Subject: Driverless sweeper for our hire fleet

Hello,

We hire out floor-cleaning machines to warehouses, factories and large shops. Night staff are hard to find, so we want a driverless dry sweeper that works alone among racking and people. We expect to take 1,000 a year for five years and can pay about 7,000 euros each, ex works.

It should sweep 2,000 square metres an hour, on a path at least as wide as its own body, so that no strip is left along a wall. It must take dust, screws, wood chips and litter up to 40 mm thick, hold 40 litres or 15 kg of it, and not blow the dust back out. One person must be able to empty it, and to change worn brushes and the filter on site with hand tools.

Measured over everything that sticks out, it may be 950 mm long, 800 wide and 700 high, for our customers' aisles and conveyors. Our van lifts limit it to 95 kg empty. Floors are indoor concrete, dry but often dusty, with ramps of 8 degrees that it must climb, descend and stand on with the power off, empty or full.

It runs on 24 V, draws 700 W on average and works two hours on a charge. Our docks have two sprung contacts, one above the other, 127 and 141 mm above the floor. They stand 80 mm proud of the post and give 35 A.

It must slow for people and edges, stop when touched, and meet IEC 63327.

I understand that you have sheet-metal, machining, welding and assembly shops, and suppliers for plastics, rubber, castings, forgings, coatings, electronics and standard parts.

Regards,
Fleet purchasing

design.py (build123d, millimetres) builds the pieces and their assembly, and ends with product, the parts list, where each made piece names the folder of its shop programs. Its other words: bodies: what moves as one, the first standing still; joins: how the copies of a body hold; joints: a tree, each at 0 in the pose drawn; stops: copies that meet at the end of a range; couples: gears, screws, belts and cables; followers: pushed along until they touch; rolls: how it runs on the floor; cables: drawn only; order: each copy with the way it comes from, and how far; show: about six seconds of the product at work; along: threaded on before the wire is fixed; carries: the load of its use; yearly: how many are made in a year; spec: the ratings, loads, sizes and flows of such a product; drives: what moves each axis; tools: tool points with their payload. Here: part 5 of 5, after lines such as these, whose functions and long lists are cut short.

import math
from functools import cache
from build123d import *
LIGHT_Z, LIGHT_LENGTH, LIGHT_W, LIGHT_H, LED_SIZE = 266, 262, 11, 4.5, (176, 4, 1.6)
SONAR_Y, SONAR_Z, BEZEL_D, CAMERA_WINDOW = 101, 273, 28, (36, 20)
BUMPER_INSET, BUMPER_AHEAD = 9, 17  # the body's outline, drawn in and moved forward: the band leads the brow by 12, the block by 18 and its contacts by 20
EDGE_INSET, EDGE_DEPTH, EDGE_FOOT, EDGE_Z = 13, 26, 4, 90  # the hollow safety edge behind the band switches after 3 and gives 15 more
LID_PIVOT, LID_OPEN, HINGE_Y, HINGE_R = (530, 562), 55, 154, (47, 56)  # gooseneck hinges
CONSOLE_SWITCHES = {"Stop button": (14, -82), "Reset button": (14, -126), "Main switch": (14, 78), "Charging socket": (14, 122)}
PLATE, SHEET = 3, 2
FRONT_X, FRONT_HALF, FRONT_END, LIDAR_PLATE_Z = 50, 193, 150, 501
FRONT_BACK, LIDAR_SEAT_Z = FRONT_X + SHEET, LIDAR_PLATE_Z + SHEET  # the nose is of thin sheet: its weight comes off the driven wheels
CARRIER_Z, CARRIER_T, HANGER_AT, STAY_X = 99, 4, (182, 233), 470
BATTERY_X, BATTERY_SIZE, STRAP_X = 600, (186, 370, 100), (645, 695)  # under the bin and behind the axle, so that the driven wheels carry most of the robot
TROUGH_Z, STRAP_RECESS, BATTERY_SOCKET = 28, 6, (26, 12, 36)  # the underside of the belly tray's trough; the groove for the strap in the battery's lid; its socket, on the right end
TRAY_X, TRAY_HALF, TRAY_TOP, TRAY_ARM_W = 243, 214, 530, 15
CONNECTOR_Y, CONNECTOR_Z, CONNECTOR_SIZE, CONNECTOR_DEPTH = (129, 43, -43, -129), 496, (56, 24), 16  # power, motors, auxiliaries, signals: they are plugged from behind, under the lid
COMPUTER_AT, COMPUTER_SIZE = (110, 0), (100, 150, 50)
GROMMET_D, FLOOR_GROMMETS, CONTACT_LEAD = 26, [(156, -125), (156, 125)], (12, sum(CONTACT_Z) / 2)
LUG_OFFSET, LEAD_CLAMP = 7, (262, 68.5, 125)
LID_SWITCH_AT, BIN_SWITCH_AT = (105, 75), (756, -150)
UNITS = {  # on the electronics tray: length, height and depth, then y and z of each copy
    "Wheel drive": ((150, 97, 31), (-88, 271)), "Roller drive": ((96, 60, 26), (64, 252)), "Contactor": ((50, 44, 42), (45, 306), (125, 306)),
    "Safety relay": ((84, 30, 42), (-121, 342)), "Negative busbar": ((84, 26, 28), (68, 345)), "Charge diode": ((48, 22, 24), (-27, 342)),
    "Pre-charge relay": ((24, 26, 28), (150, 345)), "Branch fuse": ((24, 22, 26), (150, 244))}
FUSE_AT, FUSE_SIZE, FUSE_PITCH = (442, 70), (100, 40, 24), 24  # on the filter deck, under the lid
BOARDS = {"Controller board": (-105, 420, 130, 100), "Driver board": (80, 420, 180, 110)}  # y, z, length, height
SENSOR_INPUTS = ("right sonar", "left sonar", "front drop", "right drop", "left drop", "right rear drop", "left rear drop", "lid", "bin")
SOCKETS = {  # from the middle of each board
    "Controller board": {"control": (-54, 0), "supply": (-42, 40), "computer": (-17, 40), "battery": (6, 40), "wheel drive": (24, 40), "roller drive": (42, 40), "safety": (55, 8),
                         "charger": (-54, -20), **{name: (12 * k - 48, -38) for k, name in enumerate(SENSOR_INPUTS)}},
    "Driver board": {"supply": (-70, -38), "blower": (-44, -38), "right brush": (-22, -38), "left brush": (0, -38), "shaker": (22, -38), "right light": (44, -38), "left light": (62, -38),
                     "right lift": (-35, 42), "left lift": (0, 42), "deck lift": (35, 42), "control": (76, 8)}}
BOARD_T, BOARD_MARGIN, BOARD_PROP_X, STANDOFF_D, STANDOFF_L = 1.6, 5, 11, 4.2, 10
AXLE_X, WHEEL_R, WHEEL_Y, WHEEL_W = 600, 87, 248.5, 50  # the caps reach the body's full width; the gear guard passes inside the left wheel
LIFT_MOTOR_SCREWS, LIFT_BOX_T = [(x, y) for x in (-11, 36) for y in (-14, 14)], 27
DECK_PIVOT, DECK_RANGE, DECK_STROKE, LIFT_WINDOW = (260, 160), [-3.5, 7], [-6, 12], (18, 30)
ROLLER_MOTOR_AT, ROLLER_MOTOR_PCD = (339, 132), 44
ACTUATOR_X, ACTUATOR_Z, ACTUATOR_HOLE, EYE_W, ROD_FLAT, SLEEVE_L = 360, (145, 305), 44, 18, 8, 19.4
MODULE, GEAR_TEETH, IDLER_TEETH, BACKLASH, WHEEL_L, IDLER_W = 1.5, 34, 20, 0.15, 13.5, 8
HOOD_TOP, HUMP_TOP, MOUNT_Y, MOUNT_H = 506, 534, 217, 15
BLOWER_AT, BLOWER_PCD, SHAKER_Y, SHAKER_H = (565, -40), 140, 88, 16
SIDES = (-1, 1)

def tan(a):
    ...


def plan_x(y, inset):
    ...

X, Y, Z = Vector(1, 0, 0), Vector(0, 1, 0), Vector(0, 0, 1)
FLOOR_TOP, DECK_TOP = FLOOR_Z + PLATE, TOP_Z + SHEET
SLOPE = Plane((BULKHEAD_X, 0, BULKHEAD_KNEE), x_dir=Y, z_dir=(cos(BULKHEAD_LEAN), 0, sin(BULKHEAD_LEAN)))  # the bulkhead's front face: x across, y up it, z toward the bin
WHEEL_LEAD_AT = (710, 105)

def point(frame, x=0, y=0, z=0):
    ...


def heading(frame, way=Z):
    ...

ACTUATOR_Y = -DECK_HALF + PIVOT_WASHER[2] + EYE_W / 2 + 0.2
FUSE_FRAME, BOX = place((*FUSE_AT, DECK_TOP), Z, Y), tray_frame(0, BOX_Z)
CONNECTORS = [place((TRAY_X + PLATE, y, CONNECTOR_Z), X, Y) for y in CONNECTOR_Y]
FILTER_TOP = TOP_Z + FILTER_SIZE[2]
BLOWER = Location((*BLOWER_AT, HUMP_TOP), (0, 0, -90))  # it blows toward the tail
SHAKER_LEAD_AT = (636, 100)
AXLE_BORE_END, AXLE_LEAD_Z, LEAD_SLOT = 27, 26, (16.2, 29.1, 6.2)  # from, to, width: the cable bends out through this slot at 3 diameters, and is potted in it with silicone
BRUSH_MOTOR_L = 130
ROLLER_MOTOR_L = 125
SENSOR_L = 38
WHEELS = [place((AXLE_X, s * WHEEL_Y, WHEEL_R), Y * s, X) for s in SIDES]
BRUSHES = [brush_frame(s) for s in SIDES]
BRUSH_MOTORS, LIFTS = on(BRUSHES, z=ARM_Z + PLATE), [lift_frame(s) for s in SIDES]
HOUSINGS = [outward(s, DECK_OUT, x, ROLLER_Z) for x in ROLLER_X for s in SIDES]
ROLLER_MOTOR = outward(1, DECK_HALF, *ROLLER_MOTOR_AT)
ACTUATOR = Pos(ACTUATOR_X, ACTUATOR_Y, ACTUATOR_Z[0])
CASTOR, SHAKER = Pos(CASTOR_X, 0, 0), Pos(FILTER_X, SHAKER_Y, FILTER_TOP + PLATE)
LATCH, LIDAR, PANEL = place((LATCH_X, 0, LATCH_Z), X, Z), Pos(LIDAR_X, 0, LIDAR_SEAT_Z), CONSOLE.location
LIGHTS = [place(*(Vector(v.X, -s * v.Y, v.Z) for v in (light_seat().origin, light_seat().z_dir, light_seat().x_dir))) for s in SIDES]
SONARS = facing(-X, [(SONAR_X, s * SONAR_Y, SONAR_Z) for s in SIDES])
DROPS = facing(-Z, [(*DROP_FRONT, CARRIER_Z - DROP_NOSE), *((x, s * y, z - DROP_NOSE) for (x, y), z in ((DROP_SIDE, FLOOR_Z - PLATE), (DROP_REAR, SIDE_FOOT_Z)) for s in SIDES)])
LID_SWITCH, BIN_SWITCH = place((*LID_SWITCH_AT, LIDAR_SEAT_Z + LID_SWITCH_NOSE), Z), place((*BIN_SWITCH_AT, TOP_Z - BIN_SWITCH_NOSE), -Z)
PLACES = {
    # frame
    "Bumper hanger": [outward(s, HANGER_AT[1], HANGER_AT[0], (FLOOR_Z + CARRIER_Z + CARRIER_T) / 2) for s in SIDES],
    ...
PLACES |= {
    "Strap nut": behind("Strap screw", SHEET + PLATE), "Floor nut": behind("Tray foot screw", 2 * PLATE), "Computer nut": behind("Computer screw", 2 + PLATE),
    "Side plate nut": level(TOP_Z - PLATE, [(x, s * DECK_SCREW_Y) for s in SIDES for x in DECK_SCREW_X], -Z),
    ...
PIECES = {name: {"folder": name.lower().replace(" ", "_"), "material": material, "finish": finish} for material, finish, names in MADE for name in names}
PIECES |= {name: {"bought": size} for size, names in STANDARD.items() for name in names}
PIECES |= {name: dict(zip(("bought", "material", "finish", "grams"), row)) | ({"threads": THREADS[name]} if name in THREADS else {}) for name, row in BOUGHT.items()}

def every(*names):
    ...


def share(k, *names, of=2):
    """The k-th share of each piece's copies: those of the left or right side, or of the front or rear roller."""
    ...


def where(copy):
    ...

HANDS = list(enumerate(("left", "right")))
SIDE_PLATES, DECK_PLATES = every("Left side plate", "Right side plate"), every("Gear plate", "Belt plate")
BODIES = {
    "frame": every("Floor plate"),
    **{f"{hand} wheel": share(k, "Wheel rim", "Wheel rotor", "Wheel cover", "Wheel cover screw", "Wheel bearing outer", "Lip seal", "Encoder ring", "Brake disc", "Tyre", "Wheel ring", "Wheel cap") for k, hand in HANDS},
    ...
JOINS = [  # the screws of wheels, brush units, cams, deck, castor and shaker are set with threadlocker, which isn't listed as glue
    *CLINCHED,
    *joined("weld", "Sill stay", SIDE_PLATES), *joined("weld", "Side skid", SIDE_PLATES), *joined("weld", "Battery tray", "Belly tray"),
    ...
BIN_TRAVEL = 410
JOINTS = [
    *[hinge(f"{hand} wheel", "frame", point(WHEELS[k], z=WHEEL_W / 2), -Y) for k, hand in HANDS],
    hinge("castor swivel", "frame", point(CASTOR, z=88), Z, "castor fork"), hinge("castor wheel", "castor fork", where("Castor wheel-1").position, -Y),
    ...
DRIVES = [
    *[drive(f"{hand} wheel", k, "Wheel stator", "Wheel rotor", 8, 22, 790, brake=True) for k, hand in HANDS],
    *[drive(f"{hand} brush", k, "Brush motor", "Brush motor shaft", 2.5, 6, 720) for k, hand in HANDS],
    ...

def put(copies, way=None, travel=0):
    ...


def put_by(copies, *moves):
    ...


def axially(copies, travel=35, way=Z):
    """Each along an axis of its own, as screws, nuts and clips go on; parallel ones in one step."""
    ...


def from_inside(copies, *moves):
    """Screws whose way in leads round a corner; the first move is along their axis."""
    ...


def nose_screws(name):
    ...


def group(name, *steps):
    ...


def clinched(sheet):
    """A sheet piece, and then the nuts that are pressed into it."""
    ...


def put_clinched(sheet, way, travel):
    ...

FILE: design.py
def frame_steps():
    """The frame is welded up to the battery tray, and then coated."""
    return [*clinched("Floor plate-1"), *put(every("Bulkhead"), Z, 30), *put_clinched(SIDE_PLATES[0], -Y, 100), *put_clinched(SIDE_PLATES[1], Y, 100),
            *put_clinched("Belly tray-1", X, 200), *put(every("Bin rail"), X, 200), *put(every("Front plate"), -X, 130), *put_clinched("Lidar plate-1", Z, 30), *put_clinched("Castor mount-1", -Z, 160),
            *put(every("Bumper hanger", "Brush cheek", "Outer cheek", "Sill stay", "Side skid"), -Z, 160), *put(every("Bumper carrier"), -Z, 80), *put_clinched("Actuator bracket-1", (Y - X).normalized(), 60),
            *put(every("Floor beam", "Battery tray"), Z, 480),
            *axially(every("Deck bush"), 80), *axially(every("Arm bush"), 10), *axially(every("Grommet", "Nose grommet"), 20), *put(every("Throat seal", "Side seal", "Rear seal"), -Z, 150),
            *axially(every("Cable clamp"), 20), *axially(every("Cable clamp screw"), 15)]

def wheel_steps(k):
    name, out = HANDS[k][1] + " wheel", Y * SIDES[k]
    covers, screws = share(k, "Wheel cover"), share(k, "Wheel cover screw")
    bearings = [list(pair) for pair in zip(share(k, "Wheel bearing inner"), share(k, "Wheel bearing outer"))]
    return [*group(name, put(share(k, "Wheel axle")), put(share(k, "Wheel stator"), out, 40), put(share(k, "Brake body", "Brake disc"), -out, 70), axially(share(k, "Brake screw")), put(share(k, "Encoder head"), out, 20),
                   group(name + " inner cover", put(covers[:1]), put(bearings[0], out, 20), put(share(k, "Lip seal"), -out, 20)), put([f"@{name} inner cover"], -out, 60),
                   group(name + " rim", put(share(k, "Wheel rim")), put(share(k, "Wheel rotor"), out, 40)), put([f"@{name} rim"], out, 50), axially(screws[:6]),
                   group(name + " outer cover", put(covers[1:]), put(bearings[1], -out, 20), put(share(k, "Encoder ring"), -out, 20)), put([f"@{name} outer cover"], out, 30), axially(screws[6:]),
                   put(share(k, "Tyre"), out, 60), put(share(k, "Wheel ring"), out, 20), put(share(k, "Wheel cap"), out, 20)),
            *put(share(k, "Axle clamp"), -out, 40), *axially(share(k, "Clamp bolt")), *put([f"@{name}"], out, 80), *put(share(k, "Axle cap"), -out, 30), *axially(share(k, "Axle cap screw"), 22)]


def deck_steps():
    inner, outer, housings = every("Roller bearing inner"), every("Roller bearing outer"), every("Bearing housing")
    steps = [clinched("Gear plate-1"), put(every("Deck tube"), Y, 40), *(put_clinched(sheet, Y, 40) for sheet in every("Front hood", "Rear hood", "Belt plate")),
             put(every("Idler stud"), -Y, 20), axially(every("Idler screw")), axially(every("Side skirt")), axially(every("Side strip")), axially(every("Side skirt screw"))]
    for k in range(2):
        steps += [put(share(k, "Threaded shell"), -Z, 120), put(share(k, "Roller shaft"), -Y, 500), axially(share(k, "Roller shell"), 70, Y), axially(share(k, "Shell screw"), 70)]
    for k, housing in enumerate(housings):
        steps += [group(f"bearing {k + 1}", put([housing]), put([inner[k], outer[k]], heading(HOUSINGS[k]), 20)), put([f"@bearing {k + 1}"], heading(HOUSINGS[k]), 40)]
    steps += [axially(every("Housing screw")), axially(every("Key"), 8, X), axially(every("Roller gear", "Roller pulley", "Shaft spacer"), 25), axially(every("Roller clip"), 20, -X)]
    for k, end in enumerate(("front", "rear")):
        steps += [group(f"{end} idler", put(share(k, "Idler gear")), put(share(k, "Idler bearing inner", "Idler bearing outer"), -Y, 15)), put([f"@{end} idler"], -Y, 20)]
    steps += [axially(every("Idler clip"), 12, -X), put_by(every("Roller motor", "Roller rotor"), -Y * 30, Vector(-60, 0, 60)), axially(every("Roller motor screw")), put(every("Motor pulley"), Y, 30),
              axially(every("Pulley set screw"), 10), [{"put": every("Belt"), "in_place": "wound"}],  # it is endless, and slips over the pulleys while the motor is slack
              axially(every("Gear guard", "Belt guard")), axially(every("Guard screw")),
              axially(every("Front flap", "Rear skirt")), axially(every("Skirt strip")), axially(every("Skirt screw"))]
    return [*put_by(every("Actuator case", "Actuator rod"), Y * 9, Z * 420), *put(["Pivot washer-3"], Z, 300), *from_inside(["Pivot sleeve-4"], 40, Z * 300), *from_inside(["Pivot screw-4"], 40, Z * 300),
            *put(every("Actuator grommet"), -Z, 80), *group("deck", *steps), *put(["@deck"], -Z, 220), *put(every("Pivot washer")[:2], -Z, 60),
            *axially(every("Pivot sleeve")[:3]), *axially(every("Pivot screw")[:3])]


def brush_steps(k):
    name, out, up = HANDS[k][1] + " arm", Y * SIDES[k], heading(BRUSHES[k])
    return [*put(share(k, "Lift motor", "Lift motor shaft"), -out, 26), *axially(share(k, "Lift motor screw"), 90), *put(share(k, "Lift cam"), out, 20), *axially(share(k, "Cam set screw"), 15),
            *group(name, put(share(k, "Brush arm")), put(share(k, "Brush motor", "Brush motor shaft"), up, 40), axially(share(k, "Brush motor screw")), put(share(k, "Brush hub"), -up, 30), axially(share(k, "Hub set screw"), 20)),
            *put([f"@{name}"], -up, 240), *put(share(k, "Arm pin"), out, 72), *axially(share(k, "Arm clip"), 15, -X)]


def sensor_steps(copy, k):
    name, back, nuts = copy.lower().replace("-", " "), -heading(where(copy)), every("Sensor nut")[2 * k:2 * k + 2]
    moves = [back * 130, Z * 400] if back.X > 0.5 else [back * 30]
    if where(copy) is LID_SWITCH:  # it comes in under the lidar plate from behind
        moves += [X * 100, Z * 400]
    return [*group(name, put([copy]), axially(nuts[1:], 50)), *put_by([f"@{name}"], *moves), *axially(nuts[:1], 30)]


def nose_steps():
    steps = [*put(every("Switch strip"), -X, 160), *put(every("Bumper band"), -X, 180), *axially(every("Bumper screw"), 15),
             *put(every("Sensor panel"), -X, 60), *nose_screws("Sensor panel screw"),
             *group("contact block", put(every("Contact block")), axially(every("Charging contact")), axially(every("Contact lug", "Contact screw"), 50), axially(every("Lug screw"), 50)), *put(["@contact block"], -X, 60), *nose_screws("Block screw"),
             *put(every("Fascia"), -X, 60), *nose_screws("Fascia screw"), *put(every("Dark strip"), -X, 60), *nose_screws("Strip screw")]
    for k, hand in HANDS:
        steps += [*group(f"{hand} corner", put(every(f"{hand.title()} corner insert")), axially(share(k, "LED strip")), axially(share(k, "Light guide"))),
                  *put([f"@{hand} corner"], Y * SIDES[k], 120), *from_inside(share(k, "Insert screw"), 40, X * 90, Z * 300)]
    return [*steps, *put(every("Brow"), -X, 200), *nose_screws("Brow screw")]


def flank_steps():
    steps = []
    for k, hand in HANDS:
        for cover, moves in (("Sill", [Z * 400]), ("Side panel", [X * 70, Z * 400])):
            steps += [*put(every(f"{hand.title()} {cover.lower()}"), Y * SIDES[k], 60), *from_inside(share(k, f"{cover} screw"), 150, *moves)]
    return steps


SENSORS = every("Ultrasonic sensor", "Drop sensor", "Cover switch")
ORDER = [
    *frame_steps(), *wheel_steps(0), *wheel_steps(1),
    *[step for k, copy in enumerate(SENSORS[:-1]) for step in sensor_steps(copy, k)], *put_by(every("Front camera"), X * 140, Z * 300), *nose_screws("Camera screw"),
    *put(every("Lidar body", "Lidar dome"), Z, 40), *axially(every("Lidar screw"), 15), *nose_steps(), *brush_steps(0), *brush_steps(1),
    *put_by(every("Chute"), Y * 12, SLOPE.y_dir * 300, Z * 150), *axially(every("Chute screw"), 450), *deck_steps(),
    *put(every("Castor plate", "Castor fork", "Castor wheel"), -Z, 110), *axially(every("Castor screw"), 12), *flank_steps(),
    *put(every("Mouth gasket"), X, BIN_TRAVEL), *put_by(every("Battery"), Z * 30, X * 220),
    *group("strap", put(every("Battery strap")), put(every("Battery pad"), -Z, 100)), *put_by(["@strap"], Z * 80, X * 180), *axially(every("Strap screw"), 15),
    *group("bin", put(every("Bin")), axially(every("Rivet nut"), 20), axially(every("Bin magnet"), 20),
           group("latch", put(every("Latch plate")), axially(every("Latch housing", "Latch barrel"), 30), axially(every("Latch nut"), 25), axially(every("Latch cam"), 10, -Z), axially(every("Latch screw"), 15)),
           put(["@latch"], X, 40), put(every("Tail cover"), X, 90), axially(every("Tail screw", "Latch plate screw"))),
    *put(["@bin"], X, BIN_TRAVEL),
    *group("filter deck", clinched("Filter deck-1"), axially(every("Rubber mount")), group("bridge", put(every("Shaker bridge")), put(every("Shaker pad"), -Z, 40)), put(["@bridge"], Z, 40), axially(every("Bridge screw")),
           put(every("Shaker motor", "Shaker weight"), Z, 20), axially(every("Shaker screw")), group("hood", put(every("Filter hood")), axially(every("Hood grommet"), 15)), put(["@hood"], Z, 100), axially(every("Hood screw")),
           put(every("Blower housing", "Blower impeller"), Z, 20), axially(every("Blower screw")), put(every("Exhaust duct"), X, 30), sensor_steps(SENSORS[-1], len(SENSORS) - 1),
           axially(every("Fuse block")), axially(every("Fuse block screw")), put(every("Filter"), -Z, 60),
           group("filter frame", put(every("Filter frame")), put(every("Filter seat", "Frame spacer"), Z, 20), put(every("Filter gasket"), -Z, 20), put(every("Seal shoe"), -Z, 20)),
           put(["@filter frame"], -Z, 20), axially(every("Filter screw"))),
    *put(["@filter deck"], Z, 160), *put_clinched("Left roof post-1", Z, 140), *put_clinched("Right roof post-1", Z, 140), *axially(every("Deck screw"), 15),
    *put_by(every("Computer"), Z * 10, X * 30, Z * 30, X * 70, Z * 360), *from_inside(every("Computer screw"), 100, X * 110, Z * 300),
    *group("electronics", clinched("Electronics tray-1"), put(every("Standoff"), X, 20), axially(every(*UNITS, *BOARDS, "Panel connector", "Cover gasket")),
           axially(every("Unit screw", "Board screw", "Connector screw"), 50), axially(every("Electronics cover"), 120), axially(every("Box screw"), 90)),
    *put(["@electronics"], Z, 400), *axially(every("Tray foot screw", "Tray top screw"), 15),
    *put(every("Left hinge base", "Left hinge arm"), Z, 80), *put(every("Right hinge base", "Right hinge arm"), Z, 80), *axially(every("Hinge screw"), 15),
    *group("surround", put(every("Top surround")), group("console", put(every("Console plate")), axially(every("Display", *CONSOLE_SWITCHES)), axially(every("Switch nut"))),
           put(["@console"], heading(PANEL), 40), axially(every("Console screw")), axially(every("Console nut"), 10)),
    *put(["@surround"], Z, 300), *axially(every("Surround washer"), 20), *axially(every("Surround screw", "Surround rear screw"), 20),
    *group("lid", put(every("Lid")), put(every("Lid magnet"), -Z, 20), axially(every("Pod camera"), 30)), *put(["@lid"], Z, 110),
    *axially(every("Lid screw"), 15),  # these are driven from the front, with the hinges swung open to their stop
    *axially(every("Side brush"), 70, -Z), *axially(every("Brush screw"), 20),
]


# ---------------------------------------------------------------- cables
def cable(d, *corners, carrier="frame", carried=0, finish="black rubber"):
    """Straight runs from corner to corner, bent to 3.2 diameters; the first few corners ride on the carrier."""
    spots = [Vector(c) for c in corners]
    ways = [(b - a).normalized() for a, b in zip(spots, spots[1:])]
    through = [[carrier, spots[0], ways[0]]]
    for k, (spot, a, b) in enumerate(zip(spots[1:], ways, ways[1:])):
        reach, body = 3.2 * d * tan(a.get_angle(b) / 2), carrier if k < carried else "frame"
        through += [[body, at, way] for at, way in ((spot - a * reach, a), (spot + b * reach, b)) if (at - through[-1][1]).dot(way) > 1 and (at - spots[-1]).length > 1]
    return {"d": d, "finish": finish, "through": [[body, list(at), list(way)] for body, at, way in [*through, ["frame", spots[-1], ways[-1]]]]}


def terminal(unit, k, x, copy=0):
    """The last two corners of a lead that crosses the box at that x."""
    length, height, depth = UNITS[unit][0]
    end = point(PLACES[unit][copy], 12 * (k - (length // 12 - 1) / 2), height / 2 - 8, depth)
    return [(x, end.Y, end.Z), end]


def socket(name, x, board="Driver board", z=0):
    end = point(PLACES[board][0], *SOCKETS[board][name], BOARD_T + 2) + Z * z
    return [(x, end.Y, end.Z), end]


def controller(name, x):
    return socket(name, x, "Controller board")


def computer(k, z):
    end = Vector(COMPUTER_AT[0] + 21, 22 * k - 44, FLOOR_TOP + COMPUTER_SIZE[2] + 3)
    return [(end.X, end.Y, z), end]


def jumper(d, start, end, **more):
    return cable(d, *start[::-1], *end, **more)


def tail_of(sensor, run=11):
    return [point(sensor, z=-SENSOR_L - 6), point(sensor, z=-SENSOR_L - 6 - run)]


WAYS = [  # in each connector: columns, and the leads row by row
    (4, ["drive rail", "charge rail", "contact +", "socket +", "battery -", "contact -", "socket -"]),
    (3, ["left wheel", "roller", "right wheel"]),
    (5, ["left brush", "left lift", "left light", "deck lift", "blower", "right brush", "right lift", "right light", "shaker"]),
    (5, [*SENSOR_INPUTS, "stop", "reset", "edge", "computer", "battery", "logic rail"])]


def way(name, x):
    """The last two corners of a lead that comes to its way in a connector, from inside the box or from behind."""
    connector, (columns, names) = next(pair for pair in zip(CONNECTORS, WAYS) if name in pair[1][1])
    (row, column), rows = divmod(names.index(name), columns), math.ceil(len(names) / columns)
    across, down = ((k + 0.5) / count - 0.5 for k, count in ((column, columns), (row, rows)))
    end = point(connector, across * (CONNECTOR_SIZE[0] - 4), -down * (CONNECTOR_SIZE[1] - 2), math.copysign(CONNECTOR_DEPTH, x - TRAY_X))
    return [(x, end.Y, end.Z), end]


def plugged(name, d, outside, inside, finish="black rubber", **more):
    """A lead to its connector, and its second half inside the box."""
    return [cable(d, *outside, *way(name, min(outside[-1][0], 320)), finish=finish, **more), jumper(d, way(name, inside[0][0]), inside, finish=finish)]


def lane(s, k):
    """The k-th lane round the side of the box, from its front to the room behind it."""
    row, column = divmod(k, 3)
    y, z = s * (221 + 7 * column), 452 + 7 * row
    return [(158, y, z - 45), (286 + 2 * k, y, z)]


def beside(s, k):
    """The same lane, for a lead that comes up behind the box."""
    x, y, z = lane(s, k)[1]
    return [(x - 22, y, z - 70), (x, y, z)]


def in_grommet(x, z):
    """A place in the hole behind the wheel, from its middle."""
    return WHEEL_LEAD_AT[0] + x, WHEEL_LEAD_AT[1] + z


def up_web(s, through, x, z):
    """Out through that place, and up between side plate and sill at that x."""
    return [(through[0], s * 265, through[1]), (x, s * 281, 165), (x, s * 281, z)]


def outside_web(s, through, x, z):
    """From the hole behind the wheel, forward between side plate and side panel, and in round the plate's front edge."""
    return [*up_web(s, through, x, z), (300, s * 280, z), (226, s * 279, z), (226, s * 236, z + 40)]


def from_console(device, depth, run, s, z):
    """Past the filter hood and the roof post to the room behind the box."""
    turn = point(where(f"{device}-1"), z=-depth - run)
    return [point(where(f"{device}-1"), z=-depth), turn, (turn.X, s * 263, z), (420, s * 263, z), (330, s * 228, z)]


def from_battery(k):
    """From its socket straight through the right grommet, forward on the side panel's bosses, and in through the side plate's front window: 0 signal, 1 minus, 2 plus."""
    through, z = in_grommet(*((5.5, 4), (0, 6), (0, -6))[k]), 248 + 8 * k
    return [(through[0], BATTERY_SIZE[1] / 2 + BATTERY_SOCKET[1], through[1]), *up_web(1, through, 704 + 7 * k, z), (360, 283, z), (292, 283, z + 50), (292, 240, z + 75), lane(1, 12 + k)[1]]


def fuse(k, x):
    """Onto a terminal of the fuse block: 0 battery, 1 logic, 2 charge, 3 drives."""
    end = point(FUSE_FRAME, FUSE_PITCH * (k - 1.5), FUSE_SIZE[1] / 2 + 6, FUSE_SIZE[2] / 2)
    return [(x, end.Y, end.Z), end]


def from_fuse(k):
    return fuse(k, 388)[::-1]


def from_contact(k):
    (x, y), z = FLOOR_GROMMETS[1], CONTACT_LEAD[1] + 3.5 * SIDES[k]
    x, y = x + 4 * SIDES[k] - 1, y - 5
    return [point(where(f"Contact lug-{k + 1}"), LUG_OFFSET, 0, 9), (FRONT_X, CONTACT_LEAD[0], z), (90, 28, z), (x, y, 150), (x, y, 232), *lane(1, k)]


def from_brush(k):
    return [point(BRUSH_MOTORS[k], 8, 0, BRUSH_MOTOR_L + 7), point(BRUSH_MOTORS[k], 8, 0, BRUSH_MOTOR_L + 22), (158, SIDES[k] * 175, 262), (159, SIDES[k] * 212, 320), *lane(SIDES[k], 3)]


def from_lift(k):
    (x, y), start = FLOOR_GROMMETS[k], point(LIFTS[k], 92, 0, -LIFT_BOX_T / 2)
    return [start, (x + 5, y + 5 * SIDES[k], start.Z + 7), (x + 5, y + 5 * SIDES[k], 230), *lane(SIDES[k], 4)]


def from_light(k):
    start, back = point(LIGHTS[k], LED_SIZE[0] / 2 + 2, 0, 0.8), -heading(LIGHTS[k])
    return [start, start + back * 16, *beside(SIDES[k], 5)]


def from_wheel(k):
    s, bore, (x, z) = SIDES[k], point(WHEELS[k], 1.2, 0, AXLE_LEAD_Z), in_grommet(-3, 0)
    return [point(WHEELS[k], -22, 0, AXLE_LEAD_Z), bore, (bore.X, s * 193, WHEEL_R), (626, s * 193, 92), (652, s * 213, 98), (x, s * 213, z),
            *outside_web(s, (x, z), 695, 221), *beside(s, 6)]


def from_rear_drop(k):
    (x, z), s = in_grommet(5, 0), SIDES[k]
    return [*tail_of(DROPS[k + 3], 21), (x, s * 212, z), *outside_web(s, (x, z), 700, 229), *beside(s, 7)]


RED, GREY, ORANGE = "#b02018 rubber", "#808088 rubber", "#d87018 rubber"
# Supply rails
#   Battery rail: battery 24 V, behind its own 80 A fuse, along the right side plate to the fuse block, and back from the negative busbar, 10 mm2. All returns meet on the busbar; the frame carries no current.
#   Charge rail: 35 A from the charging contacts or the charging socket, 6 mm2, each through a diode of its own, and then the 50 A fuse. So the battery feeds neither inlet,
#     and neither feeds the other. The diodes' signal tells the controller that a charger is on, and it then holds the brakes.
#   Logic rail: 24 V, 3 A, through the 5 A fuse and the main switch to the controller board, which feeds computer, sensors and safety controller and makes 5 V and 3.3 V.
#     The computer gives 12 V to lidar and display, 5 V to the cameras.
#   Drive rail: 24 V, 39 A at full load, 10 mm2, through the 60 A fuse and two contactors in series to wheel drive, roller drive and the 20 A branch fuse, from which 2.5 mm2 feeds the driver board.
#     The pre-charge relay bridges the second contactor for half a second before it closes: 2.4 A of inrush.
# Safety
#   The stop button drops both contactors, which cuts every motor and lets the brakes fall in. They close again only on the reset button, and only if both mirror contacts show that they had opened.
#   The bumper's safety edge has an input of its own, which stops the wheel drive's forward travel and leaves it free to back off.
#   Lidar, depth camera and ultrasound watch the way and the floor ahead; within 1.2 m of an obstacle or an edge it slows from 1.2 to 0.15 m/s, from which it stops in 10 mm.
#   It backs up, and crosses floor that the depth camera hasn't yet seen, at no more than 0.15 m/s.
#   The map slows it to 0.05 m/s before a ramp's top, and a tilt sensor on the controller board holds it to that on the way down.
#   The map also leads it over a ramp's top and foot nose first and within 5 degrees of square, so that no skid touches.
# Loads
#   Hub motors, brakes, Hall sensors and encoders: wheel drive, 2 x 20 A peak and 2 x 0.4 A from its brake outputs, one hybrid cable through each axle.
#     Dead, the two brakes hold 184 N at the tyres; 95 kg on an 8 degree ramp pull with 130 N.
#   Roller motor and its Hall sensors: roller drive, 22 A peak, a hybrid cable through the right grommet.
#   Fan 5 A, side brush motors 2 x 4 A peak, shaker 0.5 A, lights: MOSFETs of the driver board. Lift motors and deck actuator: its three H-bridges, 3.6 A peak.
#   Ultrasonic, drop and cover sensors: inputs of the controller board. Battery, wheel drive, roller drive and computer: its CAN bus.
# Red leads and their black returns are single cores; every other cable holds all the cores of its unit.
BUSBAR, SAFETY, PRE_CHARGE = "Negative busbar", "Safety relay", "Pre-charge relay"
CABLES = [
    # power
    cable(7, *from_battery(2), (362, 130, 480), *fuse(0, 376), finish=RED),
    cable(4, *from_console("Main switch", 27, 14, 1, 480)[:-1], (352, 200, 500), (352, 70, 500), *fuse(1, 396), finish=RED),
    *plugged("logic rail", 4, from_console("Main switch", 27, 14, 1, 486), controller("supply", 200), RED),
    *plugged("drive rail", 7, from_fuse(3), terminal("Contactor", 0, 178, 1), RED), *plugged("charge rail", 6, from_fuse(2), terminal("Charge diode", 2, 192), RED),
    *plugged("battery -", 7, from_battery(1), terminal(BUSBAR, 3, 190)),
    *plugged("contact +", 6, from_contact(1), terminal("Charge diode", 1, 185), RED), *plugged("contact -", 6, from_contact(0), terminal(BUSBAR, 2, 194)),
    *plugged("socket +", 6, from_console("Charging socket", 27, 23, 1, 470), terminal("Charge diode", 0, 198), RED), *plugged("socket -", 6, from_console("Charging socket", 27, 23, 1, 463), terminal(BUSBAR, 0, 194)),
    jumper(7, terminal("Contactor", 2, 178, 1), terminal("Contactor", 0, 178), finish=RED),
    jumper(7, terminal("Contactor", 2, 177), terminal("Wheel drive", 1, 177), finish=RED), jumper(7, terminal(BUSBAR, 6, 190), terminal("Wheel drive", 2, 188)),
    jumper(7, terminal("Contactor", 2, 175), terminal("Roller drive", 4, 177), finish=RED), jumper(7, terminal(BUSBAR, 5, 186), terminal("Roller drive", 3, 193)),
    jumper(7, terminal("Contactor", 2, 175), terminal("Branch fuse", 0, 188), finish=RED),
    jumper(4, terminal("Branch fuse", 1, 172), socket("supply", 190, z=3), finish=RED), jumper(4, terminal(BUSBAR, 1, 200), socket("supply", 206, z=-3)),
    jumper(4, terminal(BUSBAR, 4, 200), socket("supply", 206, "Controller board", z=-4)),
    *[jumper(3, terminal("Contactor", 2 * k, 186), terminal(PRE_CHARGE, k, 186), finish=RED) for k in (0, 1)],
    # safety
    *plugged("stop", 4, from_console("Stop button", 27, 14, -1, 478), terminal(SAFETY, 6, 186), ORANGE), *plugged("reset", 3, from_console("Reset button", 27, 14, -1, 472), terminal(SAFETY, 5, 190), ORANGE),
    *plugged("edge", 3, [(plan_x(30, EDGE_INSET + EDGE_DEPTH + EDGE_FOOT) - BUMPER_AHEAD, -30, CARRIER_Z - 4), (95, -30, CARRIER_Z - 4), (152, -121, 160), (152, -121, 230), *lane(-1, 0)], terminal(SAFETY, 4, 190), ORANGE),
    *[jumper(3, terminal(SAFETY, k, 182), end, finish=ORANGE)
      for k, end in enumerate((terminal("Contactor", 3, 182), terminal("Contactor", 3, 182, 1), terminal("Wheel drive", 11, 182)))],
    jumper(3, terminal(SAFETY, 1, 174), terminal(PRE_CHARGE, 1, 174), finish=ORANGE), jumper(3, terminal(SAFETY, 3, 190), controller("safety", 204), finish=GREY),
    # motors
    *[lead for k, hand in HANDS for lead in plugged(f"{hand} wheel", 5.5, from_wheel(k), terminal("Wheel drive", (5, 4)[k], 182))],
    *plugged("roller", 6, [point(ROLLER_MOTOR, z=-ROLLER_MOTOR_L), (ROLLER_MOTOR_AT[0], LEAD_CLAMP[1], ROLLER_MOTOR_AT[1]), *(Vector(LEAD_CLAMP) + X * dx for dx in (25, -40)),
                           (152, 129, 140), (152, 129, 228), *lane(1, 2)], terminal("Roller drive", 6, 180), carrier="deck", carried=1),
    *[lead for k, hand in HANDS for lead in (*plugged(f"{hand} brush", 4, from_brush(k), socket(f"{hand} brush", 204), carrier=f"{hand} arm"),
                                             *plugged(f"{hand} lift", 3, from_lift(k), socket(f"{hand} lift", 208)), *plugged(f"{hand} light", 2.5, from_light(k), socket(f"{hand} light", 200)))],
    *plugged("deck lift", 4, [point(ACTUATOR, -18, 0, 120), (315, ACTUATOR_Y, ACTUATOR_Z[0] + 120), lane(-1, 11)[1]], socket("deck lift", 200)),
    *plugged("blower", 5, [point(BLOWER, 0, -63, 16), (450, BLOWER_AT[1], HUMP_TOP + 16)], socket("blower", 198)),
    *plugged("shaker", 3, [point(SHAKER, 13, 12, SHAKER_H), (*SHAKER_LEAD_AT, FILTER_TOP + PLATE + SHAKER_H), (*SHAKER_LEAD_AT, HUMP_TOP + 14), (440, 100, HUMP_TOP + 14)], socket("shaker", 196)),
    # signals
    jumper(4, socket("control", 204), controller("control", 204), finish=GREY), jumper(3, terminal("Charge diode", 3, 202), controller("charger", 202), finish=GREY),
    jumper(3, controller("wheel drive", 186), terminal("Wheel drive", 8, 186), finish=GREY), jumper(3, controller("roller drive", 172), terminal("Roller drive", 7, 172), finish=GREY),
    *plugged("battery", 4, [*from_battery(0), (350, -60, 474)], controller("battery", 208), GREY), *plugged("computer", 5, [*computer(0, 290)[::-1], (158, -170, 330), *lane(-1, 1)], controller("computer", 206), GREY),
    cable(4, *from_console("Display", 11, 15, -1, 486), (158, -228, 486), (156, -150, 470), *computer(1, 380), finish=GREY),
    cable(5, point(LIDAR, z=-12), point(LIDAR, z=-60), *computer(2, 380), finish=GREY), cable(3.5, (FRONT_BACK + 22, 0, SONAR_Z), (100, 0, SONAR_Z), *computer(3, 280), finish=GREY),
    cable(3, point(where("Pod camera-1"), z=-18), point(where("Pod camera-1"), z=-30), (440, 120, 558), (470, 128, 550), (462, 134, 516), (400, 190, 494), (330, 240, 494), (158, 240, 494), (156, 150, 470), *computer(4, 400),
          carrier="lid", carried=2, finish=GREY),
    *[lead for k, hand in HANDS for lead in (
        *plugged(f"{hand} sonar", 3, [*tail_of(SONARS[k], 30), (150, SIDES[k] * 180, 345), *lane(SIDES[k], 8)], controller(f"{hand} sonar", 210), GREY),
        *plugged(f"{hand} drop", 3, [*tail_of(DROPS[k + 1], 30), *beside(SIDES[k], 9)], controller(f"{hand} drop", 210), GREY),
        *plugged(f"{hand} rear drop", 3, from_rear_drop(k), controller(f"{hand} rear drop", 210), GREY))],
    *plugged("front drop", 3, [*tail_of(DROPS[0], 20), (152, -129, 165), (152, -129, 230), *lane(-1, 2)], controller("front drop", 210), GREY),
    *plugged("lid", 3, [*tail_of(LID_SWITCH, 28), (156, 170, 420), *lane(1, 10)], controller("lid", 210), GREY),
    *plugged("bin", 3, [*tail_of(BIN_SWITCH, 10), (BIN_SWITCH_AT[0] - 18, -180, 487), (728, -256, 462), (420, -259, 462), (334, -222, 462)], controller("bin", 210), GREY),
]

RAISED = {"left cam": 90, "right cam": 90, "deck lift": DECK_STROKE[1]}
product = {
    "name": "Driverless sweeper",
    "yearly": 1000,
    "pieces": PIECES,
    "bodies": BODIES,
    "joins": JOINS,
    "joints": JOINTS,
    "stops": [{"joint": "lid", "at": 0, "between": ["Lid-1", "Top surround-1"]}, {"joint": "lid", "at": LID_OPEN, "between": ["Left hinge arm-1", "Left hinge base-1"]}],
    "followers": [{"joint": f"{hand} arm", "between": share(k, "Brush arm", "Lift cam"), "toward": -1} for k, hand in HANDS]
    + [{"joint": "deck", "between": ["Gear plate-1", "Pivot sleeve-3"], "toward": -1}],
    "couples": [
        {"follows": "roller rotor", "drive": "front roller", "between": ["Motor pulley-1", "Roller pulley-1"], "belt": "Belt-1"},
        {"follows": "front idler", "drive": "front roller", "ratio": -GEAR_TEETH / IDLER_TEETH, "between": ["Idler gear-1", "Roller gear-1"]},
        {"follows": "rear idler", "drive": "front idler", "ratio": -1, "between": ["Idler gear-2", "Idler gear-1"]},
        {"follows": "rear roller", "drive": "rear idler", "ratio": -IDLER_TEETH / GEAR_TEETH, "between": ["Roller gear-2", "Idler gear-2"]}],
    "drives": DRIVES,
    "rolls": {"along": [-1, 0, 0], "wheels": [["left wheel", "Tyre-1"], ["right wheel", "Tyre-2"], ["castor wheel", "Castor wheel-1"]]},
    "tools": [{"on": "Bin-1", "at": [650, 0, 200], "payload_kg": 15}],
    "carries": [{"on": ["Bin-1"], "newtons": 150}],
    "cables": CABLES,
    "order": ORDER,
    "show": [
        {"light": True, "seconds": 0.3},
        {"move": {"roll": 600, "left brush": 1080, "right brush": 1080, "front roller": 2160, "blower": 3600}, "seconds": 2.4, "steady": True},
        {"move": RAISED | {"shaker": 1440}, "seconds": 1},
        {"move": {"lid": LID_OPEN, "latch": 90}, "seconds": 1},
        {"move": {"bin": 250}, "seconds": 0.8},
        {"move": {"bin": 0, "lid": 0}, "seconds": 0.8},
        {"move": dict.fromkeys([*RAISED, "latch"], 0), "seconds": 0.6}],
    "spec": {"size": [None, 700, 600], "grams": 80000, "volts": 24, "watts": 700, "run_hours": 2, "slope_deg": 8},
}
